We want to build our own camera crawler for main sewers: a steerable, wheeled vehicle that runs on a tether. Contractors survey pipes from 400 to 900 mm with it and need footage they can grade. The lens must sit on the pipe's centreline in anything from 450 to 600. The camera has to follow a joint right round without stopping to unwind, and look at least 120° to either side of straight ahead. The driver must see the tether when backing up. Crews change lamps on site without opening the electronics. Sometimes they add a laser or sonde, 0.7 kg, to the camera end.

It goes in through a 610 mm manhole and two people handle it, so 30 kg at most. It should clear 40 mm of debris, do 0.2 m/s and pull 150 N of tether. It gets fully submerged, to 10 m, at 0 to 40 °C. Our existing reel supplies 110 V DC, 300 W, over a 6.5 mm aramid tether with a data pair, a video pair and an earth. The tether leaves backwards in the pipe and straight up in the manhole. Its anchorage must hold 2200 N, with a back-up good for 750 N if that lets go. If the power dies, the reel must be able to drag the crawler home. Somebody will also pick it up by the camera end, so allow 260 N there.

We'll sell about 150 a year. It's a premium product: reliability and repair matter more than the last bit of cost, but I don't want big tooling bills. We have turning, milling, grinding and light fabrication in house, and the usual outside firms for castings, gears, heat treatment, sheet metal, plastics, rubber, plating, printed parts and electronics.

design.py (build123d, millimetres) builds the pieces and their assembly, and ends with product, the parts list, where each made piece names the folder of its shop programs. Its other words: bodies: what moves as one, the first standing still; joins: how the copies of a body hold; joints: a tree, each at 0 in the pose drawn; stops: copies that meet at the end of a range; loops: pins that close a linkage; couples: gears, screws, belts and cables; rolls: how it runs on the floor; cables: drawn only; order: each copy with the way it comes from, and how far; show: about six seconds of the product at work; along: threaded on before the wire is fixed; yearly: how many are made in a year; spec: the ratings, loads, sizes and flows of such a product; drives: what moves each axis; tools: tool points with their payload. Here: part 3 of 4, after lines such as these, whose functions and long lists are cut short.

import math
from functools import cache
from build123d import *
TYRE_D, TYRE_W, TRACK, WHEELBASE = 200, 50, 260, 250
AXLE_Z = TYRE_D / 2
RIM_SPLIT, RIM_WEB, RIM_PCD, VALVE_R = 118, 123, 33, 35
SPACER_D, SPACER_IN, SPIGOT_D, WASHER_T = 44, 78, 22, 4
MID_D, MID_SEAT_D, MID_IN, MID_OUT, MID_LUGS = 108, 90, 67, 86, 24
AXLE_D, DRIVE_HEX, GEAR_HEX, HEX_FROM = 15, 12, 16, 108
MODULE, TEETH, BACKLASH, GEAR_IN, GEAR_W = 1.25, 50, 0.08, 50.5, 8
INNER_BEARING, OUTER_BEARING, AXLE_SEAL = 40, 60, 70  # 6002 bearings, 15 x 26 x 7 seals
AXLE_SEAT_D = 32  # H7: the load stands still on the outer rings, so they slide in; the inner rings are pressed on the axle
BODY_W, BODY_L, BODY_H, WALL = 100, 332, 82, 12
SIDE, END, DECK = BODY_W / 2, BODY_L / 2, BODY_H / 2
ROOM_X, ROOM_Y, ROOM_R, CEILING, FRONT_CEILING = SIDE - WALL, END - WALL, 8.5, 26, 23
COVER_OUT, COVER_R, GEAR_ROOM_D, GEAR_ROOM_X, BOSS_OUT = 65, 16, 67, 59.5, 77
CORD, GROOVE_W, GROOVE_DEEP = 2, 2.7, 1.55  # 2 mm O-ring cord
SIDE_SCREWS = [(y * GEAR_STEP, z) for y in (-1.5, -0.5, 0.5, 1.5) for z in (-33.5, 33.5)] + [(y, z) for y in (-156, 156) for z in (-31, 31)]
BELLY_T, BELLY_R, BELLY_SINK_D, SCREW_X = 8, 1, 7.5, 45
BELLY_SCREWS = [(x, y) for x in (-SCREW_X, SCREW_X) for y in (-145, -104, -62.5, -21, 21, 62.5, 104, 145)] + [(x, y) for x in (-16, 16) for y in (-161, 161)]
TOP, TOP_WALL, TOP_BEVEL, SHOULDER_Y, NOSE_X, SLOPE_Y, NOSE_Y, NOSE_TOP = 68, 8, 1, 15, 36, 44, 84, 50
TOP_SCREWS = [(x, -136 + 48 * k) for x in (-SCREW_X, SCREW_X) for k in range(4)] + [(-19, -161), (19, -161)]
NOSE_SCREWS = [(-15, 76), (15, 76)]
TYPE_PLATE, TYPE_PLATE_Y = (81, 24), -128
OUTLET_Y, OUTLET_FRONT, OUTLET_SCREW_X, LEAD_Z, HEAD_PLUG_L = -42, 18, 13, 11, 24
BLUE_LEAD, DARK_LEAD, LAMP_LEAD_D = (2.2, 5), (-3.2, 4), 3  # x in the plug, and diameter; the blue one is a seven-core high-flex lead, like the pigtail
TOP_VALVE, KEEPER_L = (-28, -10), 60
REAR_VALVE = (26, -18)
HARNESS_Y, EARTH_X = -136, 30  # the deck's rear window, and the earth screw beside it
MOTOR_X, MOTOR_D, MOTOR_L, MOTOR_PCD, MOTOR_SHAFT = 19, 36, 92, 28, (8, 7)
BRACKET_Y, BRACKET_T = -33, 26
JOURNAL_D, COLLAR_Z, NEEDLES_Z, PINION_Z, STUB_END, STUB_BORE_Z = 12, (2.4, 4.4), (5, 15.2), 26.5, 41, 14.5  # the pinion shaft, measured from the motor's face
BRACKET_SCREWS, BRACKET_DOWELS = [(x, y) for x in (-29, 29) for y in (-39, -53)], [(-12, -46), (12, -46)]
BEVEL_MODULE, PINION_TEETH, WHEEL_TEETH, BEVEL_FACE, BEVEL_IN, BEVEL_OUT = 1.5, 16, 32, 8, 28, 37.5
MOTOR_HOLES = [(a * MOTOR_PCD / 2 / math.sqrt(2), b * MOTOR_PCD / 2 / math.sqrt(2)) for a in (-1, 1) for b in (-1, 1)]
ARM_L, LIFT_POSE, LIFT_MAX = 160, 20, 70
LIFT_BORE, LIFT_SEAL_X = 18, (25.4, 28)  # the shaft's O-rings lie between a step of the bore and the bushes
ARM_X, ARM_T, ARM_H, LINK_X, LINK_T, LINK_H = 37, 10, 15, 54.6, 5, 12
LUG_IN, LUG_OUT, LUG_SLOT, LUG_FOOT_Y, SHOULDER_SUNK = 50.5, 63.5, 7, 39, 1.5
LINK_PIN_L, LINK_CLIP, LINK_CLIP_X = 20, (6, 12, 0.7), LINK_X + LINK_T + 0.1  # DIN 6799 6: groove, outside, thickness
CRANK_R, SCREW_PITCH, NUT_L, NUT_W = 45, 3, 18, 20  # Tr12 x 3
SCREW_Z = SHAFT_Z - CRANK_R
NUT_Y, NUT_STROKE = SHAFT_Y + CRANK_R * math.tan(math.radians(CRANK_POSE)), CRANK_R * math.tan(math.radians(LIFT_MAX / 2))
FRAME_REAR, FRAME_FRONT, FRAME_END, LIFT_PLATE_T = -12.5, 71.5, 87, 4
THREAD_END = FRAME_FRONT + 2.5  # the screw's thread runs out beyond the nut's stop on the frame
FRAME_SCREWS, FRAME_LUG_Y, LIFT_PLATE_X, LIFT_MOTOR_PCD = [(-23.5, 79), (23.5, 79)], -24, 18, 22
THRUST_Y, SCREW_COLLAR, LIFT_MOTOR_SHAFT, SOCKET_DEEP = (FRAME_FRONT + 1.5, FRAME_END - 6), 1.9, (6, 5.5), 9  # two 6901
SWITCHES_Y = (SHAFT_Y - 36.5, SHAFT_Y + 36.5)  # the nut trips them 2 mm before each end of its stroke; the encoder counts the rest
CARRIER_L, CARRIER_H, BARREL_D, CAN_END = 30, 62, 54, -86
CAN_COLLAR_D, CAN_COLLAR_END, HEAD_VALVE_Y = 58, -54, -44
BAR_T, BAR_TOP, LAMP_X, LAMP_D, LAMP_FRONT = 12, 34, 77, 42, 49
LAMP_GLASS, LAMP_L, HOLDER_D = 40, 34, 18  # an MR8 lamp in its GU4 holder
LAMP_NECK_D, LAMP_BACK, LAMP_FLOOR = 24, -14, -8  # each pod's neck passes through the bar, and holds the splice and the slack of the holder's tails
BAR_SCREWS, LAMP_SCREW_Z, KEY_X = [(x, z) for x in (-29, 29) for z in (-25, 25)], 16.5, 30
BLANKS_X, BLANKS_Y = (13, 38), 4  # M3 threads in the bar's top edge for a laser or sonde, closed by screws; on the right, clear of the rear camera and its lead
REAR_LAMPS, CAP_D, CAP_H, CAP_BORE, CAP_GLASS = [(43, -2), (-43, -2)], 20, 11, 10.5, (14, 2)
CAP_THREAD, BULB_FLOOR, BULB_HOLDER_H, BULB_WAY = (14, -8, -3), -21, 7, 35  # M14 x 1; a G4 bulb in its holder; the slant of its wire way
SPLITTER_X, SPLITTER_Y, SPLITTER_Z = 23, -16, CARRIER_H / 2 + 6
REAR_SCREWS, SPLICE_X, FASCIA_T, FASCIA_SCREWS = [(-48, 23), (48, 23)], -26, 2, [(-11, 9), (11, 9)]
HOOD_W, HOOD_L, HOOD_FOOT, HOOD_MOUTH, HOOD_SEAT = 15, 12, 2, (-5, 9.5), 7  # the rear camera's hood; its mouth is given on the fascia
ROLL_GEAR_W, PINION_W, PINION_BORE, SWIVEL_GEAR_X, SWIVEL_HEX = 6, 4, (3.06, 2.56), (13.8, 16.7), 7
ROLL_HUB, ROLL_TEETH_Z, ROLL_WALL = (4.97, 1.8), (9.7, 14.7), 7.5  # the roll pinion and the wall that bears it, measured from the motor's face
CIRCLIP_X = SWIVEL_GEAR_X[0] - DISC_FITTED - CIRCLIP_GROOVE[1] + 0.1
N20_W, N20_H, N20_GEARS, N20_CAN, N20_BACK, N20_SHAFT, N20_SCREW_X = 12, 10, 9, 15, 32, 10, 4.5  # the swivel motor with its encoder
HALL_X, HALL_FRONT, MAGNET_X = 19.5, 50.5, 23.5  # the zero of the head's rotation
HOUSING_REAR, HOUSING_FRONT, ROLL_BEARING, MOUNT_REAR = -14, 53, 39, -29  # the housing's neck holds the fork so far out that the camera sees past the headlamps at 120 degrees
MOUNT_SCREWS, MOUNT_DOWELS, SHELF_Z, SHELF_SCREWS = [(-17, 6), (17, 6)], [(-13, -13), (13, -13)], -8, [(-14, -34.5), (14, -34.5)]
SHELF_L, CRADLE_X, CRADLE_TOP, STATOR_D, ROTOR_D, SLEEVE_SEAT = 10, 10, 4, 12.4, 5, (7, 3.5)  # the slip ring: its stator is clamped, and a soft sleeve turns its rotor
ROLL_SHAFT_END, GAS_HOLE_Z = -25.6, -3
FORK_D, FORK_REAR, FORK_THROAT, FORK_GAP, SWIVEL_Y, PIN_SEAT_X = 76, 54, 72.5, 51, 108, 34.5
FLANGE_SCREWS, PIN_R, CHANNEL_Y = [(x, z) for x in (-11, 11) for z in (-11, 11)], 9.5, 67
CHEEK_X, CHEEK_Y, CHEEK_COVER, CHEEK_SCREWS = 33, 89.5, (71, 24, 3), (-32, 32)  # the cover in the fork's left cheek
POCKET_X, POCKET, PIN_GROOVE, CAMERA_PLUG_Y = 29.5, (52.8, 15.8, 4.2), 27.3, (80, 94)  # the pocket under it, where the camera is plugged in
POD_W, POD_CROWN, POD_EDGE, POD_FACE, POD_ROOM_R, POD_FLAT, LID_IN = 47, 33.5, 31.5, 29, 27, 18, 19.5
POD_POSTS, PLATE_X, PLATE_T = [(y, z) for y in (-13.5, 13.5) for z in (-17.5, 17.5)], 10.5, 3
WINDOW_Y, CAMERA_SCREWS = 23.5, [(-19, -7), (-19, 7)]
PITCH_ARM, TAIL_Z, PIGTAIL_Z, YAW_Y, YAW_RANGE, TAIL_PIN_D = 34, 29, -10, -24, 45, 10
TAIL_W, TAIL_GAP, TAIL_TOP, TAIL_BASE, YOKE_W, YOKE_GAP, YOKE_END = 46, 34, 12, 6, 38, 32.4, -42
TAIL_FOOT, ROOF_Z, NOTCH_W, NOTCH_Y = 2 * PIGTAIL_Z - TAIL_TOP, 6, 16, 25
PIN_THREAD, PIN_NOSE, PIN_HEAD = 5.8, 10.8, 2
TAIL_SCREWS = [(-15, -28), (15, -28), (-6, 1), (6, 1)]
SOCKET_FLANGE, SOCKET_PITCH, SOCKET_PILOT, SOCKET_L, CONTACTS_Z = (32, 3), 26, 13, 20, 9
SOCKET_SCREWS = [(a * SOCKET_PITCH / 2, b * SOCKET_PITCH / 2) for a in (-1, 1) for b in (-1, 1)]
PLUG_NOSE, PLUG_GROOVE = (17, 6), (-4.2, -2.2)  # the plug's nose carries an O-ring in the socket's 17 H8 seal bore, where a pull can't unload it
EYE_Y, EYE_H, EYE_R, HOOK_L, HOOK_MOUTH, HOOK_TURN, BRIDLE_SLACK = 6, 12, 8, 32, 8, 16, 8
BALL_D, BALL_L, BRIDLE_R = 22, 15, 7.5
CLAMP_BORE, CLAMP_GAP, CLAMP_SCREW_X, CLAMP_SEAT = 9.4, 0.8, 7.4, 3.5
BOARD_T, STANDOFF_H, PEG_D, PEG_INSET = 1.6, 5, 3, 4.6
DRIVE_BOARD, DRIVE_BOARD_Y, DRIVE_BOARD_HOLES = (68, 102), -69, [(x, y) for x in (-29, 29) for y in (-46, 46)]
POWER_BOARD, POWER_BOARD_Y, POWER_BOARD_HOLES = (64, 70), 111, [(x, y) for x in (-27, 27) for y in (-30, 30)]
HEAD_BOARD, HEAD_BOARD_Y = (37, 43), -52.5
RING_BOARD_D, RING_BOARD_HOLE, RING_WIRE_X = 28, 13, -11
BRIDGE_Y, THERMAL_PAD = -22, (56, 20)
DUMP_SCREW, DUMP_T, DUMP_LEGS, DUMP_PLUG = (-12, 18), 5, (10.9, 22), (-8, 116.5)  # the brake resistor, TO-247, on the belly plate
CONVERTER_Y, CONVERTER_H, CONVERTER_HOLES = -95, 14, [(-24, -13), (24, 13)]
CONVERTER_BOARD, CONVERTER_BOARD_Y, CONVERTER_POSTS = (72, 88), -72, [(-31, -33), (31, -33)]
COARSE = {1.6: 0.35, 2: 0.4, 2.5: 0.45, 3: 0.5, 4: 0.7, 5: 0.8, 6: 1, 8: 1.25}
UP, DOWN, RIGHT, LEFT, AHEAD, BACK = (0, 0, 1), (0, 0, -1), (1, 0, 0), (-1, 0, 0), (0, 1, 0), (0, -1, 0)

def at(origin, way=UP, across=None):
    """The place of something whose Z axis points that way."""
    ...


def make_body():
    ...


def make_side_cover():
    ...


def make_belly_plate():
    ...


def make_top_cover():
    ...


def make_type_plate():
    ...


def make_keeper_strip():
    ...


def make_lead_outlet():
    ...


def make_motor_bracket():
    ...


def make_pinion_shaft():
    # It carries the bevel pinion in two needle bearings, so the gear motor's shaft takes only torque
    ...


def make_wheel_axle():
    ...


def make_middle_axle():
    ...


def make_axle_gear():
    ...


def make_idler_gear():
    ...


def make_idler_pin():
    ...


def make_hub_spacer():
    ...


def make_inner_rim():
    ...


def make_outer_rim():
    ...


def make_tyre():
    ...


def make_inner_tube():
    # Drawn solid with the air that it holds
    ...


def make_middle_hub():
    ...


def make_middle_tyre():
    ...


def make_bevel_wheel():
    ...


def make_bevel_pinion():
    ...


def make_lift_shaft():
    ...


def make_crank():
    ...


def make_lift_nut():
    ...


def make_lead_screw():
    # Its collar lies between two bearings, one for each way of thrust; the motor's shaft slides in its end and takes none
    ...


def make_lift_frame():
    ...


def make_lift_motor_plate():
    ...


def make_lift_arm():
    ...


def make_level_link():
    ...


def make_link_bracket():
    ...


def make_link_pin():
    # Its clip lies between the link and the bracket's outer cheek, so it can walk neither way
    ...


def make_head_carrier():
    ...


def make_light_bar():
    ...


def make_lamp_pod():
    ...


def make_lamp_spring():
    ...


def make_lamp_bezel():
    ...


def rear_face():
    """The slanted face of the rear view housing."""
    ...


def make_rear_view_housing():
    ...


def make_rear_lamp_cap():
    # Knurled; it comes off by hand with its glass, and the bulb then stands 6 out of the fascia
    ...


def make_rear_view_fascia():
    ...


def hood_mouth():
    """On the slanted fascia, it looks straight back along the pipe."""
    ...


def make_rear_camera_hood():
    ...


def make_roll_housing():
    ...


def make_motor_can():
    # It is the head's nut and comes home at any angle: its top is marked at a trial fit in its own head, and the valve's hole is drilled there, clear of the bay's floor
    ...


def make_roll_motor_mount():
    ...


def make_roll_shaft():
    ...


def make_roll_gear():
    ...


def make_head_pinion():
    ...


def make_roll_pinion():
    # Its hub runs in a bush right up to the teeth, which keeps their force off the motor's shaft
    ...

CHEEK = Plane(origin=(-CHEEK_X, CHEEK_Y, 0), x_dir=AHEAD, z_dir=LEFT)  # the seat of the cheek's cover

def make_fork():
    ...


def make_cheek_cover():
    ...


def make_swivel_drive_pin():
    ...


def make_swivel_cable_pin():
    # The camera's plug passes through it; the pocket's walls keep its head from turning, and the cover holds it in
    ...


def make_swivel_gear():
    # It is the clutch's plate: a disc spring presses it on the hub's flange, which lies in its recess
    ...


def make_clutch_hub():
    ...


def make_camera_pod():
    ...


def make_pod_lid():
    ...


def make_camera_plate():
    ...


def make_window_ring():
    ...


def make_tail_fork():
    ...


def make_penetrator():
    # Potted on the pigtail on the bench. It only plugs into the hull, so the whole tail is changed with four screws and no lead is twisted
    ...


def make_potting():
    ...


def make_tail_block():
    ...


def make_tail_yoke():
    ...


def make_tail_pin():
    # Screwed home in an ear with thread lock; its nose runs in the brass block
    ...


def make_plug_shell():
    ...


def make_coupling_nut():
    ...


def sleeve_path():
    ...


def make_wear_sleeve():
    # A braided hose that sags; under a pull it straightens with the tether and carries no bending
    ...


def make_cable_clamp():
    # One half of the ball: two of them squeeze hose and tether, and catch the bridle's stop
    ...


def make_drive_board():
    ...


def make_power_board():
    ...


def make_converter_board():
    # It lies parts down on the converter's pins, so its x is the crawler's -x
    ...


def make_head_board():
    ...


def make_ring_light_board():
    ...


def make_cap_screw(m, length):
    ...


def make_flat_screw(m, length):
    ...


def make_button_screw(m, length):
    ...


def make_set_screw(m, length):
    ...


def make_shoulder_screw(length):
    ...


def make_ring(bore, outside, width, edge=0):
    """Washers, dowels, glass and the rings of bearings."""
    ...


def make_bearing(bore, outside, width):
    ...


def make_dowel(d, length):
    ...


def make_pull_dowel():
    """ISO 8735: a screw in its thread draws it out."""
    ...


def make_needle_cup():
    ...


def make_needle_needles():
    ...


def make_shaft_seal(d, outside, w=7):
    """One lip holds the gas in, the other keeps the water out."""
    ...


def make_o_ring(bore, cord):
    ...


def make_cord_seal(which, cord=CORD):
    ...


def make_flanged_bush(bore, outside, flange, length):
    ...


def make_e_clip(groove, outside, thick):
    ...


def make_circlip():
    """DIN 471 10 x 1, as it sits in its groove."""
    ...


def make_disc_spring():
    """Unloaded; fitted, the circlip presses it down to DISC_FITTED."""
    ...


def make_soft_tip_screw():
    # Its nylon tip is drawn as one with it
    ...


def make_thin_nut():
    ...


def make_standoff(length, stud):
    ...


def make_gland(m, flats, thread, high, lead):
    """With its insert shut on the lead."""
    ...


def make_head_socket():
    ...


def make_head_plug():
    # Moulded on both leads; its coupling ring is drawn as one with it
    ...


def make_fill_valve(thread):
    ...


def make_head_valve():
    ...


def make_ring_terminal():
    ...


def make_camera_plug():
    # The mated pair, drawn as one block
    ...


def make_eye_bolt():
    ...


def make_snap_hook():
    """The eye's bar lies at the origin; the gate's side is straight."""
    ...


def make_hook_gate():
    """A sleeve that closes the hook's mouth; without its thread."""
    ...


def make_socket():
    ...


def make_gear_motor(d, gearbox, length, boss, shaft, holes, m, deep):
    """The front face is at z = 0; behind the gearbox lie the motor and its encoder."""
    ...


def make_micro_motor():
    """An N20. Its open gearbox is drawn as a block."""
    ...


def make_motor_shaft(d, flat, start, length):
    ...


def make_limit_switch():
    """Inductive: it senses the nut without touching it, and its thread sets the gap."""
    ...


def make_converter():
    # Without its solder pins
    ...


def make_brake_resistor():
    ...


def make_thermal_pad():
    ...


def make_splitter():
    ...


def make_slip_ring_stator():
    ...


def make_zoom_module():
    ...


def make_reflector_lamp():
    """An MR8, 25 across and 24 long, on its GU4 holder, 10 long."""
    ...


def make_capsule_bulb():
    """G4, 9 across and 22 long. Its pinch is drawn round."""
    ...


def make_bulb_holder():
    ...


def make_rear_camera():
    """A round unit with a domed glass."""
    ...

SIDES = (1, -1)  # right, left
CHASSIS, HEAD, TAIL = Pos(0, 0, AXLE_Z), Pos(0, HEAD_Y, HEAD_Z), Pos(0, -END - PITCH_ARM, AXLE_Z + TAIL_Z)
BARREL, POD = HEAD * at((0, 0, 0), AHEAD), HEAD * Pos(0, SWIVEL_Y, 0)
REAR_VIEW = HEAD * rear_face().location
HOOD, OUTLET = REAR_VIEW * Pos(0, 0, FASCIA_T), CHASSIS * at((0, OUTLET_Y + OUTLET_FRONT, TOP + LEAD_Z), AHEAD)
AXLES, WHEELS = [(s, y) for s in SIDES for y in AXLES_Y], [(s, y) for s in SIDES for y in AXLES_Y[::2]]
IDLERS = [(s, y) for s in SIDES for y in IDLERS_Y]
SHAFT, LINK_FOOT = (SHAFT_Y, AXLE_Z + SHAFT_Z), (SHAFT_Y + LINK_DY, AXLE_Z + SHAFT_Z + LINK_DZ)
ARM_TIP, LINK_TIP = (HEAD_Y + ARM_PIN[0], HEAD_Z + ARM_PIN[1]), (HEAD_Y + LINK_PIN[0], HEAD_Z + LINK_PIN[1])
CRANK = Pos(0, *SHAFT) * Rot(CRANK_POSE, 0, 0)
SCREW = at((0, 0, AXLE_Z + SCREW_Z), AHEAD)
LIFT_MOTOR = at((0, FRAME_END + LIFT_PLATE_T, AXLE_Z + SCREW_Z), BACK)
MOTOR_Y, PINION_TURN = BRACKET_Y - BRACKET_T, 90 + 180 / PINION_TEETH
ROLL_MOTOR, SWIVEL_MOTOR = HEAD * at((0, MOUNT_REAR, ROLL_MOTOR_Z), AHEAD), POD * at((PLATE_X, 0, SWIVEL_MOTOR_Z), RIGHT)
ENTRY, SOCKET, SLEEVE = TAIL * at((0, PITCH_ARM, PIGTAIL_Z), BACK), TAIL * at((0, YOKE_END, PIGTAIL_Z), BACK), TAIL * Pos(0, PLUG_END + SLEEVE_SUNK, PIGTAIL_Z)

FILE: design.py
SLEEVE_WAY = tuple(sleeve_path() % 1)
CLAMP = SLEEVE * at(tuple(sleeve_path() @ 1), tuple(-Vector(SLEEVE_WAY))) * Pos(0, 0, BALL_L / 2)
HALF_BALLS = [CLAMP, CLAMP * Rot(0, 0, 180)]
HOOK = TAIL * Pos(0, EYE_Y - EYE_R - 0.3, TAIL_FOOT - EYE_H) * Rot(0, 0, HOOK_TURN - 90)
BRIDLE_END = CLAMP * Pos(0, BRIDLE_R, -BALL_L / 2 - BRIDLE_SLACK - 8)
BRIDLE = [place.position for place in (HOOK * Pos(HOOK_L + 10.5, 3, 0), CLAMP * Pos(0, BRIDLE_R, 30), BRIDLE_END)]
BRIDLE_WAY = (BRIDLE[1] - BRIDLE[0]).normalized()
LAMPS, BULBS = [BARREL * Pos(s * LAMP_X, 0, 0) for s in SIDES], [REAR_VIEW * Pos(*lamp) for lamp in REAR_LAMPS]
BOARD_POSTS = [(x, DRIVE_BOARD_Y + y, DECK) for x, y in DRIVE_BOARD_HOLES] + [(x, POWER_BOARD_Y + y, -DECK) for x, y in POWER_BOARD_HOLES]
EARTH, DUMP = CHASSIS * Pos(EARTH_X, HARNESS_Y, DECK), CHASSIS * Pos(*DUMP_SCREW, -DECK)
AXLE_BEARINGS = [(s, y, x) for x in (INNER_BEARING, OUTER_BEARING) for s, y in AXLES]
CORD_SEAT = GROOVE_DEEP - CORD / 2


def out(s, y=0, x=0, z=AXLE_Z):
    """On the right or left side, with Z pointing outward."""
    return at((s * x, y, z), (s, 0, 0), (0, s, 0))


def lifted(x, foot):
    return at((x, *foot), RIGHT) * Rot(0, 0, LIFT_POSE)


def motor(s):
    return at((s * MOTOR_X, MOTOR_Y, AXLE_Z), AHEAD)


def pinion(s):
    return at((s * MOTOR_X, 0, AXLE_Z), BACK) * Rot(0, 0, -PINION_TURN)


def lid(s):
    return POD * at((0, 0, 0), (s, 0, 0))


def many(piece, places):
    return [place * piece for place in places]


if __name__ == "__main__":
    axle_rings, idler_rings, screw_rings = make_bearing(AXLE_D, AXLE_SEAT_D, 9), make_bearing(10, 22, 6), make_bearing(12, 24, 6)
    roll_rings, swivel_rings = make_bearing(15, 24, 5), make_bearing(12, 18, 4)
    assembly = Compound(children=[
        CHASSIS * make_body(),  # Body-1
        *many(make_side_cover(), [out(s) for s in SIDES]),  # Side cover
        *many(make_cord_seal("side"), [out(s, x=SIDE + CORD_SEAT) for s in SIDES]),  # Side cover seal
        *many(make_cap_screw(4, 16), [out(s, y, COVER_OUT - 5, AXLE_Z + z) for s in SIDES for y, z in SIDE_SCREWS]),  # Side cover screw
        CHASSIS * Pos(0, 0, -DECK) * make_belly_plate(),  # Belly plate-1
        CHASSIS * Pos(0, 0, -DECK - CORD_SEAT) * make_cord_seal("belly"),  # Belly seal-1
        *many(make_cap_screw(4, 12), [CHASSIS * at((x, y, -DECK - BELLY_T + 4), DOWN) for x, y in BELLY_SCREWS]),  # Belly screw
        CHASSIS * make_top_cover(),  # Top cover-1
        CHASSIS * Pos(0, 0, DECK - CORD_SEAT) * make_cord_seal("top"),  # Top cover seal-1
        *many(make_cap_screw(4, 30), [CHASSIS * Pos(x, y, TOP - 4.5) for x, y in TOP_SCREWS]),  # Top cover screw
        *many(make_cap_screw(4, 12), [CHASSIS * Pos(x, y, DECK + 4.5) for x, y in NOSE_SCREWS]),  # Nose screw
        CHASSIS * Pos(0, TYPE_PLATE_Y, TOP) * make_type_plate(),  # Type plate-1
        CHASSIS * Pos(*TOP_VALVE, TOP) * make_keeper_strip(),  # Keeper strip-1
        CHASSIS * Pos(*TOP_VALVE, TOP - 0.4) * make_o_ring(9, 1.5),  # Valve O-ring-1
        CHASSIS * Pos(TOP_VALVE[0], TOP_VALVE[1] - KEEPER_L, TOP + 1) * make_button_screw(3, 5),  # Keeper screw-1
        *many(make_fill_valve(8), [CHASSIS * Pos(*TOP_VALVE, TOP + 1), CHASSIS * at((REAR_VALVE[0], -END, REAR_VALVE[1]), BACK)]),  # Fill valve
        CHASSIS * Pos(0, OUTLET_Y, TOP) * make_lead_outlet(),  # Lead outlet-1
        *many(make_cap_screw(3, 20), [CHASSIS * Pos(s * OUTLET_SCREW_X, OUTLET_Y, TOP + 15.5) for s in SIDES]),  # Outlet screw
        *many(make_o_ring(12, 1.5), [CHASSIS * Pos(0, OUTLET_Y, TOP + 0.4), BARREL * Pos(0, 0, FORK_REAR + 4.4)]),  # Face O-ring
        OUTLET * make_head_socket(),  # Head socket-1
        OUTLET * make_head_plug(),  # Head plug-1
        HEAD * at((0, CAN_END, 0), BACK) * make_gland(16, 17, 7, 21, BLUE_LEAD[1]),  # Head gland-1
        CHASSIS * Pos(0, OUTLET_Y, TOP - TOP_WALL) * make_ring(9, 10.95, TOP_WALL + 4, 0.3),  # Outlet grommet-1
        *many(axle_rings[0], [out(s, y, x) for s, y, x in AXLE_BEARINGS]),  # Axle bearing inner
        *many(axle_rings[1], [out(s, y, x) for s, y, x in AXLE_BEARINGS]),  # Axle bearing outer
        *many(make_shaft_seal(AXLE_D, 26), [out(s, y, BOSS_OUT) * Rot(180, 0, 0) for s, y in AXLES]),  # Axle seal
        *many(make_wheel_axle(), [out(s, y) for s, y in WHEELS]),  # Wheel axle
        *many(make_middle_axle(), [out(s) for s in SIDES]),  # Middle axle
        *many(make_axle_gear(), [out(s, y, GEAR_IN) for s, y in AXLES]),  # Axle gear
        *many(make_idler_gear(), [out(s, y, GEAR_IN) * Rot(0, 0, 180 / TEETH) for s, y in IDLERS]),  # Idler gear
        *many(make_idler_pin(), [out(s, y) for s, y in IDLERS]),  # Idler pin
        *many(idler_rings[0], [out(s, y, GEAR_IN) for s, y in IDLERS]),  # Idler bearing inner
        *many(idler_rings[1], [out(s, y, GEAR_IN) for s, y in IDLERS]),  # Idler bearing outer
        *many(make_hub_spacer(), [out(s, y) for s, y in WHEELS]),  # Hub spacer
        *many(make_inner_rim(), [out(s, y) for s, y in WHEELS]),  # Inner rim
        *many(make_outer_rim(), [out(s, y) for s, y in WHEELS]),  # Outer rim
        *many(make_tyre(), [out(s, y, TRACK / 2) for s, y in WHEELS]),  # Tyre
        *many(make_inner_tube(), [out(s, y, TRACK / 2) for s, y in WHEELS]),  # Inner tube
        *many(make_cap_screw(5, 25), [out(s, y) * Rot(0, 0, 45 + 90 * k) * Pos(RIM_PCD / 2, 0, RIM_WEB) for s, y in WHEELS for k in range(4)]),  # Rim screw
        *many(make_middle_hub(), [out(s) for s in SIDES]),  # Middle hub
        *many(make_middle_tyre(), [out(s, x=MID_IN + 2) for s in SIDES]),  # Middle tyre
        *many(make_ring(8.4, 21, WASHER_T), [out(s, y, RIM_WEB if y else MID_OUT) for s, y in AXLES]),  # Wheel washer
        *many(make_button_screw(8, 16), [out(s, y, (RIM_WEB if y else MID_OUT) + WASHER_T) for s, y in AXLES]),  # Wheel bolt, thread lock
        CHASSIS * make_motor_bracket(),  # Motor bracket-1
        *many(make_cap_screw(4, 16), [CHASSIS * Pos(x, y, DECK - 5) for x, y in BRACKET_SCREWS]),  # Bracket screw
        *many(make_dowel(4, 16), [CHASSIS * Pos(x, y, CEILING - 7) for x, y in BRACKET_DOWELS]),  # Bracket dowel

        *many(make_gear_motor(MOTOR_D, 38, MOTOR_L, (22, 2), MOTOR_SHAFT[0], MOTOR_HOLES, 3, 10), [motor(s) for s in SIDES]),  # Wheel motor
        *many(make_motor_shaft(*MOTOR_SHAFT, 2.2, 13.5), [motor(s) * Rot(0, 0, PINION_TURN) for s in SIDES]),  # Wheel motor shaft
        *many(make_needle_cup(), [motor(s) * Pos(0, 0, z) for s in SIDES for z in NEEDLES_Z]),  # Pinion bearing cup
        *many(make_needle_needles(), [motor(s) * Pos(0, 0, z) for s in SIDES for z in NEEDLES_Z]),  # Pinion bearing needles
        *many(make_pinion_shaft(), [motor(s) * Rot(0, 0, PINION_TURN) for s in SIDES]),  # Pinion shaft
        *many(make_ring(12.2, 20, 1), [motor(s) * Pos(0, 0, BRACKET_T - 0.6) for s in SIDES]),  # Pinion thrust washer
        *many(make_cap_screw(3, 35), [motor(s) * Pos(x, y, BRACKET_T) for s in SIDES for x, y in MOTOR_HOLES]),  # Wheel motor screw
        *many(make_bevel_pinion(), [pinion(s) for s in SIDES]),  # Bevel pinion
        *many(make_set_screw(4, 5), [pinion(s) * at((8, 0, -BRACKET_Y - 4), RIGHT) for s in SIDES]),  # Set screw, thread lock
        *many(make_bevel_wheel(), [out(s, x=MOTOR_X) for s in SIDES]),  # Bevel wheel
        *many(make_e_clip(8, 16, 1), [out(s, x=BEVEL_IN - 1.1) * Rot(0, 0, 90) for s in SIDES]),  # Bevel wheel clip
        CHASSIS * make_lift_frame(),  # Lift frame-1
        *many(make_cap_screw(4, 40), [CHASSIS * at((x, y, SCREW_Z - 18), DOWN) for x, y in FRAME_SCREWS]),  # Lift frame screw
        CHASSIS * Pos(0, FRAME_LUG_Y, DECK - 5) * make_cap_screw(4, 20),  # Lift lug screw-1
        SCREW * Rot(0, 0, 90) * make_lead_screw(),  # Lead screw-1
        Pos(0, NUT_Y, AXLE_Z + SCREW_Z) * make_lift_nut(),  # Lift nut-1
        *many(screw_rings[0], [SCREW * Pos(0, 0, y) for y in THRUST_Y]),  # Thrust bearing inner
        *many(screw_rings[1], [SCREW * Pos(0, 0, y) for y in THRUST_Y]),  # Thrust bearing outer
        SCREW * Pos(0, 0, FRAME_END) * make_lift_motor_plate(),  # Lift motor plate-1
        *many(make_cap_screw(4, 12), [SCREW * Pos(s * LIFT_PLATE_X, 0, FRAME_END + LIFT_PLATE_T) for s in SIDES]),  # Lift plate screw
        LIFT_MOTOR * make_gear_motor(28, 24, 62, (14, 2), LIFT_MOTOR_SHAFT[0], [(s * LIFT_MOTOR_PCD / 2, 0) for s in SIDES], 3, 5),  # Lift motor-1
        LIFT_MOTOR * Rot(0, 0, -90) * make_motor_shaft(*LIFT_MOTOR_SHAFT, 4, 12.5),  # Lift motor shaft-1
        *many(make_flat_screw(3, 8), [LIFT_MOTOR * Pos(s * LIFT_MOTOR_PCD / 2, 0, LIFT_PLATE_T - 0.5) for s in SIDES]),  # Lift motor screw
        *many(make_limit_switch(), [CHASSIS * Pos(0, y, SCREW_Z - 18) for y in SWITCHES_Y]),  # Limit switch
        lifted(0, SHAFT) * make_lift_shaft(),  # Lift shaft-1
        *many(make_o_ring(AXLE_D, 1.8), [out(s, SHAFT[0], sum(LIFT_SEAL_X) / 2, SHAFT[1]) for s in SIDES]),  # Lift shaft O-ring
        *many(make_flanged_bush(AXLE_D, LIFT_BORE, 23, ARM_X - LIFT_SEAL_X[1]), [out(s, SHAFT[0], ARM_X, SHAFT[1]) * Rot(180, 0, 0) for s in SIDES]),  # Lift shaft bush
        CRANK * make_crank(),  # Crank-1
        CRANK * Pos(0, 0, 11.2) * make_pull_dowel(),  # Crank pin-1
        *many(make_lift_arm(), [lifted(x, SHAFT) for x in (ARM_X + 0.05, -ARM_X - 0.05 - ARM_T)]),  # Lift arm
        *many(make_ring(6.4, 18, 1.6), [out(s, SHAFT[0], ARM_X + 0.05 + ARM_T, SHAFT[1]) for s in SIDES]),  # Arm washer
        *many(make_button_screw(6, 12), [out(s, SHAFT[0], ARM_X + 1.65 + ARM_T, SHAFT[1]) for s in SIDES]),  # Arm screw, thread lock
        *many(make_flanged_bush(8.04, 10, 15, 10), [out(s, ARM_TIP[0], ARM_X - 0.95, ARM_TIP[1]) for s in SIDES]),  # Arm bush
        *many(make_shoulder_screw(12), [out(s, ARM_TIP[0], NOSE_X, ARM_TIP[1]) for s in SIDES]),  # Arm pivot screw, thread lock
        *many(make_level_link(), [lifted(x, LINK_FOOT) for x in (LINK_X, -LINK_X - LINK_T)]),  # Level link
        *many(make_flanged_bush(8.04, 10, 15, 5.5), [*[out(s, y, LINK_X - 1, z) for s in SIDES for y, z in (LINK_FOOT, LINK_TIP)], at((0, FRAME_REAR + 1, AXLE_Z + SCREW_Z), BACK)]),  # Short bush
        *many(make_shoulder_screw(8), [out(s, LINK_TIP[0], LINK_X - 1.1 - SHOULDER_SUNK, LINK_TIP[1]) for s in SIDES]),  # Link pivot screw, thread lock
        *many(make_link_bracket(), [CHASSIS * Pos(s * (LUG_IN + LUG_OUT) / 2, 0, DECK) for s in SIDES]),  # Link bracket
        *many(make_cap_screw(4, 12), [CHASSIS * Pos(s * (LUG_IN + LUG_OUT) / 2, k * LUG_FOOT_Y, DECK + 5) for s in SIDES for k in SIDES]),  # Link bracket screw
        *many(make_link_pin(), [out(s, LINK_FOOT[0], 0, LINK_FOOT[1]) for s in SIDES]),  # Link pin
        *many(make_e_clip(*LINK_CLIP), [out(s, LINK_FOOT[0], LINK_CLIP_X, LINK_FOOT[1]) * Rot(0, 0, -90) for s in SIDES]),  # Link pin clip
        HEAD * make_head_carrier(),  # Head carrier-1
        HEAD * make_light_bar(),  # Light bar-1
        *many(make_cap_screw(4, 16), [HEAD * at((x, BAR_T - 4.5, z), AHEAD) for x, z in BAR_SCREWS]),  # Light bar screw
        *many(make_button_screw(3, 5), [HEAD * Pos(x, BLANKS_Y, BAR_TOP) for x in BLANKS_X]),  # Blanking screw
        *many(make_lamp_pod(), LAMPS),  # Lamp pod
        *many(make_cap_screw(4, 20), [HEAD * at((x, 0, z), BACK) for x, z in [(s * LAMP_X, k * LAMP_SCREW_Z) for s in SIDES for k in SIDES] + REAR_SCREWS]),  # Lamp screw
        *many(make_lamp_spring(), [lamp * Pos(0, 0, LAMP_FLOOR) for lamp in LAMPS]),  # Lamp spring
        *many(make_reflector_lamp(), [lamp * Pos(0, 0, LAMP_GLASS - LAMP_L) for lamp in LAMPS]),  # Halogen lamp
        *many(make_o_ring(27.5, 1.5), [lamp * Pos(0, 0, LAMP_GLASS - 0.4) for lamp in LAMPS]),  # Lamp O-ring
        *many(make_ring(0, 32.6, 3, 0.3), [lamp * Pos(0, 0, LAMP_GLASS) for lamp in LAMPS]),  # Lamp glass
        *many(make_lamp_bezel(), [lamp * Pos(0, 0, LAMP_FRONT) for lamp in LAMPS]),  # Lamp bezel
        *many(make_gland(12, 14, 5.8, 17, LAMP_LEAD_D), [lamp * Pos(0, 0, LAMP_BACK) * Rot(180, 0, 0) for lamp in LAMPS]),  # Lamp gland
        HEAD * make_rear_view_housing(),  # Rear view housing-1
        REAR_VIEW * make_rear_view_fascia(),  # Rear view fascia-1
        HOOD * make_rear_camera_hood(),  # Rear camera hood-1
        *many(make_button_screw(3, 8), [HOOD * Pos(x, y, HOOD_FOOT) for x, y in FASCIA_SCREWS]),  # Fascia screw
        *many(make_bulb_holder(), [bulb * Pos(0, 0, BULB_FLOOR) for bulb in BULBS]),  # Rear lamp holder
        *many(make_capsule_bulb(), [bulb * Pos(0, 0, BULB_FLOOR + BULB_HOLDER_H) for bulb in BULBS]),  # Rear lamp
        *many(make_o_ring(14, 1.5), [bulb * Pos(0, 0, -0.4) for bulb in BULBS]),  # Rear lamp O-ring
        *many(make_rear_lamp_cap(), BULBS),  # Rear lamp cap
        *many(make_ring(0, *CAP_GLASS, 0.2), [bulb * Pos(0, 0, CAP_H - CAP_GLASS[1]) for bulb in BULBS]),  # Rear lamp glass
        HOOD * hood_mouth().location * Pos(0, 0, -HOOD_SEAT) * make_rear_camera(),  # Rear camera-1
        HEAD * at((SPLICE_X, BAR_T, SPLITTER_Z), AHEAD) * make_ring(2.5, 4.45, 6, 0.2),  # Rear lead grommet-1
        HEAD * Pos(0, SPLITTER_Y, CARRIER_H / 2) * make_splitter(),  # Lamp lead splitter-1
        *many(make_cap_screw(3, 8), [HEAD * Pos(s * SPLITTER_X, SPLITTER_Y, CARRIER_H / 2 + 3) for s in SIDES]),  # Splitter screw
        BARREL * make_roll_housing(),  # Roll housing-1
        BARREL * make_motor_can(),  # Motor can-1
        HEAD * Pos(0, HEAD_VALVE_Y, CAN_COLLAR_D / 2 - 1) * make_head_valve(),  # Head fill valve-1
        BARREL * Pos(HALL_X, 0, HALL_FRONT - 20) * make_ring(0, 4, 20, 0.2),  # Zero switch-1
        BARREL * Pos(MAGNET_X, 0, FORK_REAR + 0.1) * make_ring(0, 5, 3, 0.2),  # Zero magnet-1
        BARREL * Pos(0, 0, -4) * make_o_ring(47.5, 1.5),  # Can O-ring-1
        *many(make_dowel(3, 10), [BARREL * Pos(KEY_X, 0, BAR_T - 6), *[HEAD * at((x, HOUSING_REAR - 5, z), AHEAD) for x, z in MOUNT_DOWELS], POD * at((POD_W / 2, PIN_R, 0), RIGHT)]),  # Head dowel
        *many(roll_rings[0], [BARREL * Pos(0, 0, z) for z in (HOUSING_REAR, ROLL_BEARING)]),  # Roll bearing inner
        *many(roll_rings[1], [BARREL * Pos(0, 0, z) for z in (HOUSING_REAR, ROLL_BEARING)]),  # Roll bearing outer
        BARREL * Pos(0, 0, HOUSING_FRONT) * Rot(180, 0, 0) * make_shaft_seal(17, 30),  # Roll seal-1
        BARREL * make_roll_shaft(),  # Roll shaft-1
        BARREL * Pos(0, 0, HOUSING_REAR - 6.55) * make_roll_gear(),  # Roll gear-1
        BARREL * Pos(0, 0, HOUSING_REAR - 11.55) * make_thin_nut(),  # Roll nut, thread lock-1
        HEAD * make_roll_motor_mount(),  # Roll motor mount-1
        *many(make_cap_screw(3, 20), [HEAD * at((x, MOUNT_REAR, z), BACK) for x, z in MOUNT_SCREWS]),  # Mount screw
        ROLL_MOTOR * make_gear_motor(16, 18, 42, (7, 1.5), 3, [(s * 5.5, 0) for s in SIDES], 2, 4),  # Roll motor-1
        ROLL_MOTOR * make_motor_shaft(3, 2.5, 1.6, 13.8),  # Roll motor shaft-1
        *many(make_cap_screw(2, 10), [ROLL_MOTOR * Pos(s * 5.5, 0, ROLL_WALL) for s in SIDES]),  # Roll motor screw
        *many(make_cap_screw(2, 6), [POD * at((PLATE_X + PLATE_T, y, z), RIGHT) for y, z in CAMERA_SCREWS]),  # Small screw
        ROLL_MOTOR * Pos(0, 0, ROLL_TEETH_Z[0] - 8.1) * make_ring(5.02, 7.03, 8, 0.2),  # Roll pinion bush-1
        ROLL_MOTOR * make_roll_pinion(),  # Roll pinion-1
        SWIVEL_MOTOR * Pos(0, 0, PLATE_T + 0.4) * make_head_pinion(),  # Head pinion-1
        BARREL * make_slip_ring_stator(),  # Slip ring stator-1
        BARREL * Pos(0, 0, -30.9) * make_ring(0, ROTOR_D, 9, 0.3),  # Slip ring rotor-1
        BARREL * Pos(0, 0, ROLL_SHAFT_END) * make_ring(ROTOR_D - 0.5, *SLEEVE_SEAT),  # Rotor sleeve-1
        HEAD * at((-STATOR_D / 2, MOUNT_REAR - SHELF_L / 2, 0), LEFT) * make_soft_tip_screw(),  # Stator set screw-1
        HEAD * Pos(0, HEAD_BOARD_Y, SHELF_Z) * Rot(0, 180, 0) * make_head_board(),  # Head board-1
        *many(make_cap_screw(2.5, 6), [HEAD * at((x, y, SHELF_Z - BOARD_T), DOWN) for x, y in SHELF_SCREWS]),  # Head board screw
        HEAD * make_fork(),  # Fork-1
        *many(make_flat_screw(3, 10), [HEAD * at((x, FORK_REAR, z), BACK) for x, z in FLANGE_SCREWS]),  # Fork screw
        HEAD * make_camera_plug(),  # Camera plug-1
        HEAD * CHEEK.location * Pos(0, 0, -0.4) * make_cord_seal("cheek", 1.5),  # Cheek cover seal-1
        HEAD * CHEEK.location * make_cheek_cover(),  # Cheek cover-1
        *many(make_flat_screw(2.5, 8), [HEAD * CHEEK.location * Pos(y, 0, CHEEK_COVER[2]) for y in CHEEK_SCREWS]),  # Cheek cover screw
        lid(1) * make_swivel_drive_pin(),  # Swivel drive pin-1
        lid(-1) * Rot(0, 0, 180) * make_swivel_cable_pin(),  # Swivel cable pin-1
        *many(make_cap_screw(2.5, 8), [lid(1) * Pos(0, k * PIN_R, PIN_SEAT_X + 2.5) for k in SIDES]),  # Swivel pin screw
        *many(make_o_ring(10.5, 1.5), [lid(s) * Pos(0, 0, 23) for s in SIDES]),  # Swivel O-ring
        lid(-1) * Pos(0, 0, PIN_GROOVE) * make_o_ring(11, 1),  # Cable pin O-ring-1
        *many(swivel_rings[0], [lid(s) * Pos(0, 0, 17) for s in SIDES]),  # Swivel bearing inner
        *many(swivel_rings[1], [lid(s) * Pos(0, 0, 17) for s in SIDES]),  # Swivel bearing outer
        lid(1) * make_clutch_hub(),  # Clutch hub-1
        lid(1) * make_swivel_gear(),  # Swivel gear-1
        lid(1) * at((0, 0, SWIVEL_GEAR_X[0]), DOWN) * make_disc_spring(),  # Clutch spring-1
        lid(1) * Pos(0, 0, CIRCLIP_X) * make_circlip(),  # Clutch circlip-1
        POD * make_camera_pod(),  # Camera pod-1
        *many(make_pod_lid(), [lid(s) for s in SIDES]),  # Pod lid
        *many(make_o_ring(53.5, 1.5), [lid(s) * Pos(0, 0, 21.5) for s in SIDES]),  # Pod lid O-ring
        *many(make_flat_screw(3, 10), [lid(s) * Pos(y, z, FORK_GAP / 2 - 0.5) for s in SIDES for y, z in POD_POSTS]),  # Pod lid sealing screw
        lid(1) * Pos(0, 0, PLATE_X) * make_camera_plate(),  # Camera plate-1
        *many(make_standoff(LID_IN - PLATE_X - PLATE_T, 6), [lid(1) * Pos(y, z, PLATE_X + PLATE_T) for y, z in POD_POSTS]),  # Short pod standoff
        *many(make_standoff(LID_IN + PLATE_X, 0), [lid(1) * Pos(y, z, -LID_IN) for y, z in POD_POSTS]),  # Long pod standoff
        POD * make_zoom_module(),  # Zoom camera-1
        SWIVEL_MOTOR * make_micro_motor(),  # Swivel motor-1
        SWIVEL_MOTOR * make_motor_shaft(3, 2.5, 1, N20_SHAFT),  # Swivel motor shaft-1
        *many(make_cap_screw(1.6, 3), [SWIVEL_MOTOR * Pos(s * N20_SCREW_X, 0, PLATE_T / 2) for s in SIDES]),  # Swivel motor screw
        POD * at((0, POD_FLAT + 1.5, 0), AHEAD) * make_ring_light_board(),  # Ring light board-1
        POD * at((0, POD_FLAT + 2.5, 0), AHEAD) * make_ring(RING_BOARD_HOLE, RING_BOARD_HOLE + 2, WINDOW_Y - POD_FLAT - 2.2),  # Lens collar-1
        POD * at((0, WINDOW_Y - 0.4, 0), AHEAD) * make_o_ring(30.5, 1.5),  # Window O-ring-1
        POD * at((0, WINDOW_Y, 0), AHEAD) * make_ring(0, 35, 2.5, 0.2),  # Window-1
        POD * at((0, WINDOW_Y + 2.5, 0), AHEAD) * make_window_ring(),  # Window ring-1
        TAIL * make_tail_fork(),  # Tail fork-1
        *many(make_flat_screw(4, 12), [TAIL * at((x, PITCH_ARM - TAIL_BASE, z), BACK) for x, z in TAIL_SCREWS]),  # Tail fork screw
        ENTRY * make_penetrator(),  # Penetrator-1
        ENTRY * Pos(0, 0, -3) * make_o_ring(9.5, 1.5),  # Penetrator O-ring-1
        ENTRY * Pos(0, 0, -WALL) * make_potting(),  # Penetrator potting-1
        TAIL * make_tail_block(),  # Tail block-1
        *many(make_tail_pin(), [*[TAIL * at((s * TAIL_W / 2, 0, 0), (s, 0, 0)) for s in SIDES], *[TAIL * at((0, YAW_Y, z), (0, 0, s)) for s, z in zip(SIDES, (TAIL_TOP, TAIL_FOOT))]]),  # Tail pin
        TAIL * make_tail_yoke(),  # Tail yoke-1
        SOCKET * make_socket(),  # Tether socket-1
        *many(make_cap_screw(3, 10), [SOCKET * Pos(x, y, SOCKET_FLANGE[1]) for x, y in SOCKET_SCREWS]),  # Socket screw, thread lock
        SOCKET * Pos(0, 0, CONTACTS_Z) * make_ring(0, 11.95, 14, 0.3),  # Plug insert-1
        SOCKET * Pos(0, 0, SOCKET_L) * make_plug_shell(),  # Plug shell-1
        SOCKET * Pos(0, 0, SOCKET_L + sum(PLUG_GROOVE) / 2) * make_o_ring(14.5, 1.5),  # Plug O-ring-1
        SOCKET * Pos(0, 0, SOCKET_L - 9.5) * make_coupling_nut(),  # Coupling nut-1
        SLEEVE * make_wear_sleeve(),  # Wear sleeve-1
        *many(make_cable_clamp(), HALF_BALLS),  # Cable clamp
        *many(make_cap_screw(3, 10), [half * at((CLAMP_SCREW_X, CLAMP_SEAT, 0), AHEAD) for half in HALF_BALLS]),  # Clamp screw
        TAIL * at((0, EYE_Y, TAIL_FOOT), DOWN, AHEAD) * make_eye_bolt(),  # Towing eye-1
        HOOK * make_snap_hook(),  # Snap hook-1
        HOOK * make_hook_gate(),  # Hook gate-1
        at(BRIDLE[0] + BRIDLE_WAY * 0.6, tuple(BRIDLE_WAY)) * make_ring(2.5, 6, 22, 0.8),  # Ferrule-1
        BRIDLE_END * make_ring(2.5, 6, 8, 0.8),  # Bridle stop-1
        *many(make_standoff(STANDOFF_H, 4.5), [CHASSIS * Pos(*post) for post in BOARD_POSTS]),  # Board standoff
        *many(make_cap_screw(3, 5), [*[CHASSIS * Pos(x, y, z + STANDOFF_H + BOARD_T) for x, y, z in BOARD_POSTS], *[CHASSIS * Pos(x, y, CONVERTER_H + BOARD_T - DECK) for x, y in CONVERTER_POSTS]]),  # Board screw
        CHASSIS * Pos(0, DRIVE_BOARD_Y, DECK + STANDOFF_H) * make_drive_board(),  # Drive board-1
        CHASSIS * Pos(0, DRIVE_BOARD_Y + BRIDGE_Y, DECK) * make_thermal_pad(),  # Thermal pad-1
        CHASSIS * Pos(0, POWER_BOARD_Y, STANDOFF_H - DECK) * make_power_board(),  # Power board-1
        CHASSIS * Pos(0, CONVERTER_Y, -DECK) * make_converter(),  # Converter-1
        *many(make_standoff(CONVERTER_H, 4.5), [CHASSIS * Pos(x, y, -DECK) for x, y in CONVERTER_POSTS]),  # Converter standoff
        CHASSIS * Pos(0, CONVERTER_BOARD_Y, CONVERTER_H + BOARD_T - DECK) * Rot(0, 180, 0) * make_converter_board(),  # Converter board-1
        *many(make_cap_screw(3, 20), [CHASSIS * Pos(x, CONVERTER_Y + y, CONVERTER_H + BOARD_T - DECK) for x, y in CONVERTER_HOLES]),  # Converter screw
        DUMP * make_brake_resistor(),  # Brake resistor-1
        DUMP * Pos(0, 0, DUMP_T) * make_ring(3.2, 7, 0.5),  # Resistor washer-1
        DUMP * Pos(0, 0, DUMP_T + 0.5) * make_cap_screw(3, 10),  # Resistor screw-1
        EARTH * Rot(0, 0, 180) * make_ring_terminal(),  # Earth terminal-1
        EARTH * Pos(0, 0, 0.75) * make_ring(3.2, 6, 0.4),  # Earth washer-1
        EARTH * Pos(0, 0, 1.15) * make_cap_screw(3, 6),  # Earth screw-1
    ])


# ---------------------------------------------------------------- product

ALUMINIUM, STAINLESS, SHEET, STEEL = "aluminium 6061-T6", "stainless steel 303", "stainless steel 304", "alloy steel 42CrMo4"
HARD_STAINLESS = "stainless steel 420"  # hardened and ground where a seal's lips run
SILVER, RED, BLACK = "#d9dce3 anodised aluminium", "#c8203a anodised aluminium", "#17171a anodised aluminium"


def made(name, material, finish, *threads):
    return {name: {"folder": name.lower().replace(" ", "_"), "material": material, "finish": finish, **({"threads": list(threads)} if threads else {})}}


def bought(name, what, material=None, finish=None, grams=None, *threads, **more):
    given = {"material": material, "finish": finish, "grams": grams, "threads": list(threads) or None}
    return {name: {"bought": what, **{key: value for key, value in given.items() if value}, **more}}


def a4(name, what):
    return bought(name, what, "stainless steel 316", "stainless steel")


def nbr(name, what, grams=None):
    return bought(name, what, "rubber NBR", "black rubber", grams)


def bearing(name, what, *more):
    return {**bought(name + " inner", what, *more), **bought(name + " outer", what, *more)}


def thread(male, d, pitch, start, end):
    point = lambda p: list(p) if isinstance(p, tuple) else [0, 0, p]
    return {"male": male, "d": d, "pitch": pitch, "from": point(start), "to": point(end)}


def face_threads(holes, m, deep):
    return [thread(False, m, COARSE[m], (x, y, 0), (x, y, -deep)) for x, y in holes]


def n(name, *numbers):
    """Copies by number."""
    return [f"{name}-{k}" for k in numbers or (1,)]


def run(name, last, first=1):
    return n(name, *range(first, last + 1))


def rings(name, k=1):
    return n(name + " inner", k) + n(name + " outer", k)


def put(copies, way=None, travel=40, **more):
    return {"put": [copies] if isinstance(copies, str) else copies, **({"from": list(way), "travel": travel} if way else {}), **more}


def group(name, steps, way=None, travel=60, **more):
    """Built aside, then put in."""
    return [{"group": name, "steps": steps}, put("@" + name, way, travel, **more)]


def hinge(name, on, moves, point, axis, **more):
    return {"name": name, "type": "hinge", "on": on, "moves": moves, "at": list(point), "axis": list(axis), **more}


def spot(place, x=0, y=0, z=0):
    return tuple(round(v, 3) for v in (place * Pos(x, y, z)).position)


WHEEL_MOTOR = "planetary gear motor 36 mm, 24 V, 90 W, 75:1, 48 rpm, 5.5 N m, encoder"
LIFT_GEAR_MOTOR = "planetary gear motor 28 mm, 24 V, 20 W, 50:1, 110 rpm, 0.7 N m, encoder"
ROLL_GEAR_MOTOR = "planetary gear motor 16 mm, 12 V, 3 W, 455:1, 12 rpm, 0.5 N m, encoder, slip clutch"
SWIVEL_GEAR_MOTOR = "micro metal gear motor N20, 12 V, 30 rpm, 0.06 N m, encoder"
NEEDLE_BEARING = "drawn cup needle bearing HK1210, 12 x 16 x 10"
SLIP_RING = "capsule slip ring 12.4 mm, 12 ways, 2 A"
SLING = "wire rope sling 2.5 mm with swaged snap hook 50 x 4, stainless A4"
POLYMER = "filled pa6 with solid lubricant", "dark grey plastic"

pieces = {
    **made("Body", "brass CC754S", "#cfd1d6 nickel-plated"), **made("Side cover", ALUMINIUM, SILVER), **made("Belly plate", ALUMINIUM, SILVER), **made("Top cover", ALUMINIUM, SILVER),
    **made("Type plate", "aluminium 5052-H32", "#8b8f99 anodised aluminium"), **made("Keeper strip", SHEET, "stainless steel"), **made("Lead outlet", ALUMINIUM, "#4a4a52 anodised aluminium"),
    **made("Motor bracket", ALUMINIUM, "aluminium"), **made("Wheel axle", HARD_STAINLESS, "stainless steel"), **made("Middle axle", HARD_STAINLESS, "stainless steel"),
    **made("Pinion shaft", "case-hardening steel 16MnCr5", "steel"), **made("Roll pinion", STEEL, "steel"), **made("Rear camera hood", ALUMINIUM, BLACK), **made("Cheek cover", STAINLESS, "stainless steel"),
    **made("Axle gear", STEEL, "steel"), **made("Idler gear", STEEL, "steel"), **made("Idler pin", STAINLESS, "stainless steel"), **made("Hub spacer", STAINLESS, "stainless steel"),
    **made("Inner rim", ALUMINIUM, SILVER), **made("Outer rim", ALUMINIUM, SILVER), **made("Middle hub", ALUMINIUM, "#6d6e68 anodised aluminium"), **made("Middle tyre", "rubber NBR", "black rubber"),
    **made("Lift frame", ALUMINIUM, "aluminium"), **made("Lift motor plate", ALUMINIUM, "aluminium"), **made("Crank", STEEL, "steel"), **made("Lift shaft", STAINLESS, "stainless steel"),
    **made("Lead screw", STEEL, "steel", thread(True, 12, SCREW_PITCH, FRAME_REAR + 1.3, THREAD_END)),
    **made("Lift nut", "phosphor bronze", "bronze", thread(False, 12, SCREW_PITCH, (0, -NUT_L / 2, 0), (0, NUT_L / 2, 0))),
    **made("Lift arm", SHEET, "#eceef0 stainless steel"), **made("Level link", SHEET, "#eceef0 stainless steel"), **made("Link bracket", STAINLESS, "#5d5658 polished stainless steel"),
    **made("Link pin", STAINLESS, "stainless steel"), **made("Lamp spring", SHEET, "stainless steel"), **made("Clutch hub", "phosphor bronze", "bronze"), **made("Penetrator", STAINLESS, "stainless steel"),
    **made("Rear lamp cap", STAINLESS, "stainless steel", thread(True, CAP_THREAD[0], 1, *CAP_THREAD[1:])),
    **made("Head carrier", ALUMINIUM, SILVER), **made("Light bar", ALUMINIUM, RED), **made("Lamp pod", ALUMINIUM, RED, thread(False, 34, 1, LAMP_FRONT - 6, LAMP_FRONT)),
    **made("Lamp bezel", STAINLESS, "stainless steel", thread(True, 34, 1, -6, -1.7)), **made("Rear view fascia", "aluminium 5052-H32", BLACK),
    **made("Rear view housing", ALUMINIUM, BLACK, *[thread(False, CAP_THREAD[0], 1, *[spot(rear_face().location, *lamp, z) for z in (-1.15, CAP_THREAD[1] - 1.5)]) for lamp in REAR_LAMPS]),
    **made("Roll housing", ALUMINIUM, RED, thread(True, 48, 1, HOUSING_REAR, -8.2)), **made("Motor can", ALUMINIUM, SILVER, thread(False, 48, 1, -15, -7)),
    **made("Roll motor mount", ALUMINIUM, "aluminium"), **made("Roll shaft", HARD_STAINLESS, "stainless steel"), **made("Roll gear", STEEL, "steel"), **made("Head pinion", STEEL, "steel"),
    **made("Fork", ALUMINIUM, RED), **made("Swivel drive pin", STAINLESS, "stainless steel"), **made("Swivel cable pin", STAINLESS, "stainless steel"), **made("Swivel gear", STEEL, "steel"),
    **made("Camera pod", ALUMINIUM, RED, thread(False, 36, 0.75, (0, WINDOW_Y + 2.5, 0), (0, POD_FACE, 0))), **made("Pod lid", ALUMINIUM, RED), **made("Camera plate", ALUMINIUM, "aluminium"),
    **made("Window ring", STAINLESS, "stainless steel", thread(True, 36, 0.75, 0, 3)),
    **made("Tail fork", STAINLESS, "#dfe1e8 stainless steel", *[thread(False, 12, 1, (s * TAIL_GAP / 2, 0, 0), (s * TAIL_W / 2, 0, 0)) for s in SIDES]),
    **made("Tail yoke", STAINLESS, "#dfe1e8 stainless steel", *[thread(False, 12, 1, (0, YAW_Y, PIGTAIL_Z + s * YOKE_GAP / 2), (0, YAW_Y, z)) for s, z in zip(SIDES, (TAIL_TOP, TAIL_FOOT))]),
    **made("Tail block", "brass C360", "#cfd1d6 nickel-plated"), **made("Tail pin", STAINLESS, "stainless steel", thread(True, 12, 1, -PIN_THREAD, -1.6)),

    **made("Plug shell", STAINLESS, "stainless steel"), **made("Coupling nut", STAINLESS, "stainless steel"), **made("Cable clamp", STAINLESS, "stainless steel"),
    **made("Drive board", "FR4", "green"), **made("Power board", "FR4", "green"), **made("Head board", "FR4", "green"), **made("Converter board", "FR4", "green"), **made("Ring light board", "FR4", "white"),
    **a4("Side cover screw", "ISO4762 M4x16"), **a4("Belly screw", "ISO4762 M4x12"), **a4("Top cover screw", "ISO4762 M4x30"), **a4("Nose screw", "ISO4762 M4x12"),
    **a4("Keeper screw", "ISO7380 M3x5"), **a4("Outlet screw", "ISO4762 M3x20"), **a4("Rim screw", "ISO4762 M5x25"),
    **a4("Wheel bolt, thread lock", "ISO7380 M8x16"), **a4("Bracket screw", "ISO4762 M4x16"), **a4("Bracket dowel", "ISO2338 4x16"), **a4("Wheel motor screw", "ISO4762 M3x35"),
    **a4("Set screw, thread lock", "ISO4026 M4x5"), **bought("Bevel wheel clip", "DIN6799 8"), **a4("Lift frame screw", "ISO4762 M4x40"), **a4("Lift plate screw", "ISO4762 M4x12"),
    **a4("Lift motor screw", "ISO10642 M3x8"), **a4("Lift lug screw", "ISO4762 M4x20"), **a4("Arm screw, thread lock", "ISO7380 M6x12"), **a4("Link bracket screw", "ISO4762 M4x12"),
    **a4("Link pin clip", "DIN6799 6"), **a4("Blanking screw", "ISO7380 M3x5"), **a4("Light bar screw", "ISO4762 M4x16"), **a4("Lamp screw", "ISO4762 M4x20"), **a4("Fascia screw", "ISO7380 M3x8"),
    **a4("Splitter screw", "ISO4762 M3x8"), **a4("Head dowel", "ISO2338 3x10"), **a4("Roll nut, thread lock", "ISO4035 M10x0.75"), **a4("Mount screw", "ISO4762 M3x20"),
    **a4("Small screw", "ISO4762 M2x6"), **a4("Head board screw", "ISO4762 M2.5x6"), **a4("Fork screw", "ISO10642 M3x10"), **a4("Cheek cover screw", "ISO10642 M2.5x8"),
    **a4("Swivel pin screw", "ISO4762 M2.5x8"), **a4("Swivel motor screw", "ISO4762 M1.6x3"), **a4("Tail fork screw", "ISO10642 M4x12"),
    **a4("Roll motor screw", "ISO4762 M2x10"), **a4("Clamp screw", "ISO4762 M3x10"), **a4("Board screw", "ISO4762 M3x5"), **a4("Converter screw", "ISO4762 M3x20"), **a4("Earth screw", "ISO4762 M3x6"),
    **a4("Socket screw, thread lock", "ISO4762 M3x10"), **a4("Resistor screw", "ISO4762 M3x10"), **a4("Resistor washer", "ISO7089 M3"),
    **bought("Stator set screw", "set screw with nylon tip M3 x 5, socket 1.5", "steel, 45H", "black steel", 0.15, thread(True, 3, 0.5, 0.75, 5)),
    **bought("Clutch spring", "disc spring DIN 2093 C, 20 x 10.2 x 0.5, 254 N", "spring steel 51CrV4", "phosphated, dark grey", 0.91, flexible=True),
    **bought("Clutch circlip", "shaft circlip DIN 471 10 x 1, groove 9.6 x 1.1", "spring steel", "blackened spring steel", 0.43),
    **bought("Penetrator potting", "two-part polyurethane potting resin for cable entries", "polyurethane rubber", "black rubber", 0.3),
    **bought("Rotor sleeve", "silicone tube 4.5 x 7, 3.5 long, 40 Shore A", "silicone rubber", "white rubber", 0.1),
    **bought("Brake resistor", "thick film power resistor TO-247, 10 ohm, 100 W, insulated tab", "ceramic", "black plastic", 4),
    **bought("Earth washer", "serrated lock washer DIN 6798 A 3.2, A4", "stainless steel 316", "stainless steel", 0.05),
    **bought("Earth terminal", "crimp ring terminal M3, 0.5-1.5 mm2", "copper, tinned", "tin", 0.4),
    **bought("Crank pin", "pull dowel ISO 8735 6 x 30 with M4 thread, hardened", "hardened steel", "steel", 5.9),
    **bought("Pod lid sealing screw", "countersunk sealing screw M3 x 10 with O-ring under the head, A4", "stainless steel 316", "stainless steel", 0.6, thread(True, 3, 0.5, -1.9, -10)),
    **bought("Wheel washer", "heavy washer DIN 7349 8.4 x 21 x 4, A4", "stainless steel 316", "stainless steel", 9.2),
    **bought("Arm washer", "large washer ISO 7093 6.4 x 18 x 1.6, A4", "stainless steel 316", "stainless steel", 2.8),
    **bought("Arm pivot screw, thread lock", "low head shoulder screw 8 x 12, M6, A4", "stainless steel 316", "stainless steel", 9, thread(True, 6, 1, 0, -8)),
    **bought("Link pivot screw, thread lock", "low head shoulder screw 8 x 8, M6, A4", "stainless steel 316", "stainless steel", 7, thread(True, 6, 1, 0, -8)),
    **bought("Board standoff", "hexagon standoff M3 x 5, male 4.5, brass", "brass", "nickel-plated", 0.9, thread(True, 3, 0.5, 0, -4.5), thread(False, 3, 0.5, 0.5, 5)),
    **bought("Converter standoff", "hexagon standoff M3 x 14, male 4.5, brass", "brass", "nickel-plated", 2.3, thread(True, 3, 0.5, 0, -4.5), thread(False, 3, 0.5, CONVERTER_H - 8, CONVERTER_H)),
    **bought("Short pod standoff", "hexagon standoff M3 x 6, male 6, brass", "brass", "nickel-plated", 1.1, thread(True, 3, 0.5, 0, -6), thread(False, 3, 0.5, 0.5, 6)),
    **bought("Long pod standoff", "hexagon standoff M3 x 30, female, brass", "brass", "nickel-plated", 4.5, thread(False, 3, 0.5, 0, 8), thread(False, 3, 0.5, 22, 30)),
    **nbr("Side cover seal", "O-ring 245 x 2, NBR", 3), **nbr("Belly seal", "O-ring 240 x 2, NBR", 3), **nbr("Top cover seal", "O-ring 180 x 2, NBR", 2),
    **nbr("Cheek cover seal", "O-ring 43 x 1.5, NBR", 0.3), **nbr("Penetrator O-ring", "ORING 9.5x1.5"), **nbr("Plug O-ring", "ORING 14.5x1.5"),
    **bought("Lens collar", "matt black rubber ring 13 x 15 x 3.3", "silicone rubber", "black rubber", 0.2),  # pressed against the window, it keeps the ring light out of the lens
    **nbr("Face O-ring", "ORING 12x1.5"), **nbr("Lift shaft O-ring", "ORING 15x1.8"), **nbr("Valve O-ring", "ORING 9x1.5"), **nbr("Can O-ring", "ORING 47.5x1.5"),
    **nbr("Swivel O-ring", "ORING 10.5x1.5"), **nbr("Pod lid O-ring", "ORING 53.5x1.5"), **nbr("Window O-ring", "ORING 30.5x1.5"), **nbr("Cable pin O-ring", "ORING 11x1"),
    **bought("Lamp O-ring", "ORING 27.5x1.5", "rubber FKM", "black rubber"), **bought("Rear lamp O-ring", "ORING 14x1.5", "rubber FKM", "black rubber"),  # they lie near hot glass
    **nbr("Axle seal", "rotary shaft seal 15 x 26 x 7, two sprung lips back to back, nbr", 5.5), **nbr("Roll seal", "rotary shaft seal 17 x 30 x 7, two sprung lips back to back, nbr", 7),
    **bearing("Axle bearing", "BEARING 6002"), **bearing("Idler bearing", "BEARING 6900"), **bearing("Thrust bearing", "BEARING 6901"), **bearing("Roll bearing", "BEARING 6802"),
    **bearing("Swivel bearing", "thin section ball bearing 6701, 12 x 18 x 4", "bearing steel", "steel", 1.6),
    **bought("Lift shaft bush", "polymer flange bearing 15 x 18 x 9", *POLYMER, 1.2), **bought("Arm bush", "polymer flange bearing 8 x 10 x 10", *POLYMER, 0.6),
    **bought("Short bush", "polymer flange bearing 8 x 10 x 5.5", *POLYMER, 0.4),
    **bought("Tyre", "pneumatic tyre 200 x 50 with inner tube, block tread, 75 kg", "rubber", "black rubber", 380),
    **bought("Inner tube", "pneumatic tyre 200 x 50 with inner tube, block tread, 75 kg", "butyl rubber", "black rubber", 90, flexible=True),
    **bought("Wheel motor", WHEEL_MOTOR, "steel", "grey zinc steel", 470, *face_threads(MOTOR_HOLES, 3, 10)), **bought("Wheel motor shaft", WHEEL_MOTOR, "steel C45", "steel", 8),
    **bought("Pinion bearing cup", NEEDLE_BEARING, "case-hardened sheet steel", "bright steel", 2.53), **bought("Pinion bearing needles", NEEDLE_BEARING, "bearing steel 100Cr6", "bright steel", 2.07),
    **bought("Pinion thrust washer", "polymer thrust washer 12 x 20 x 1", *POLYMER, 0.3), **bought("Roll pinion bush", "wrapped bronze bush 5 x 7 x 8", "phosphor bronze", "bronze", 1.3),
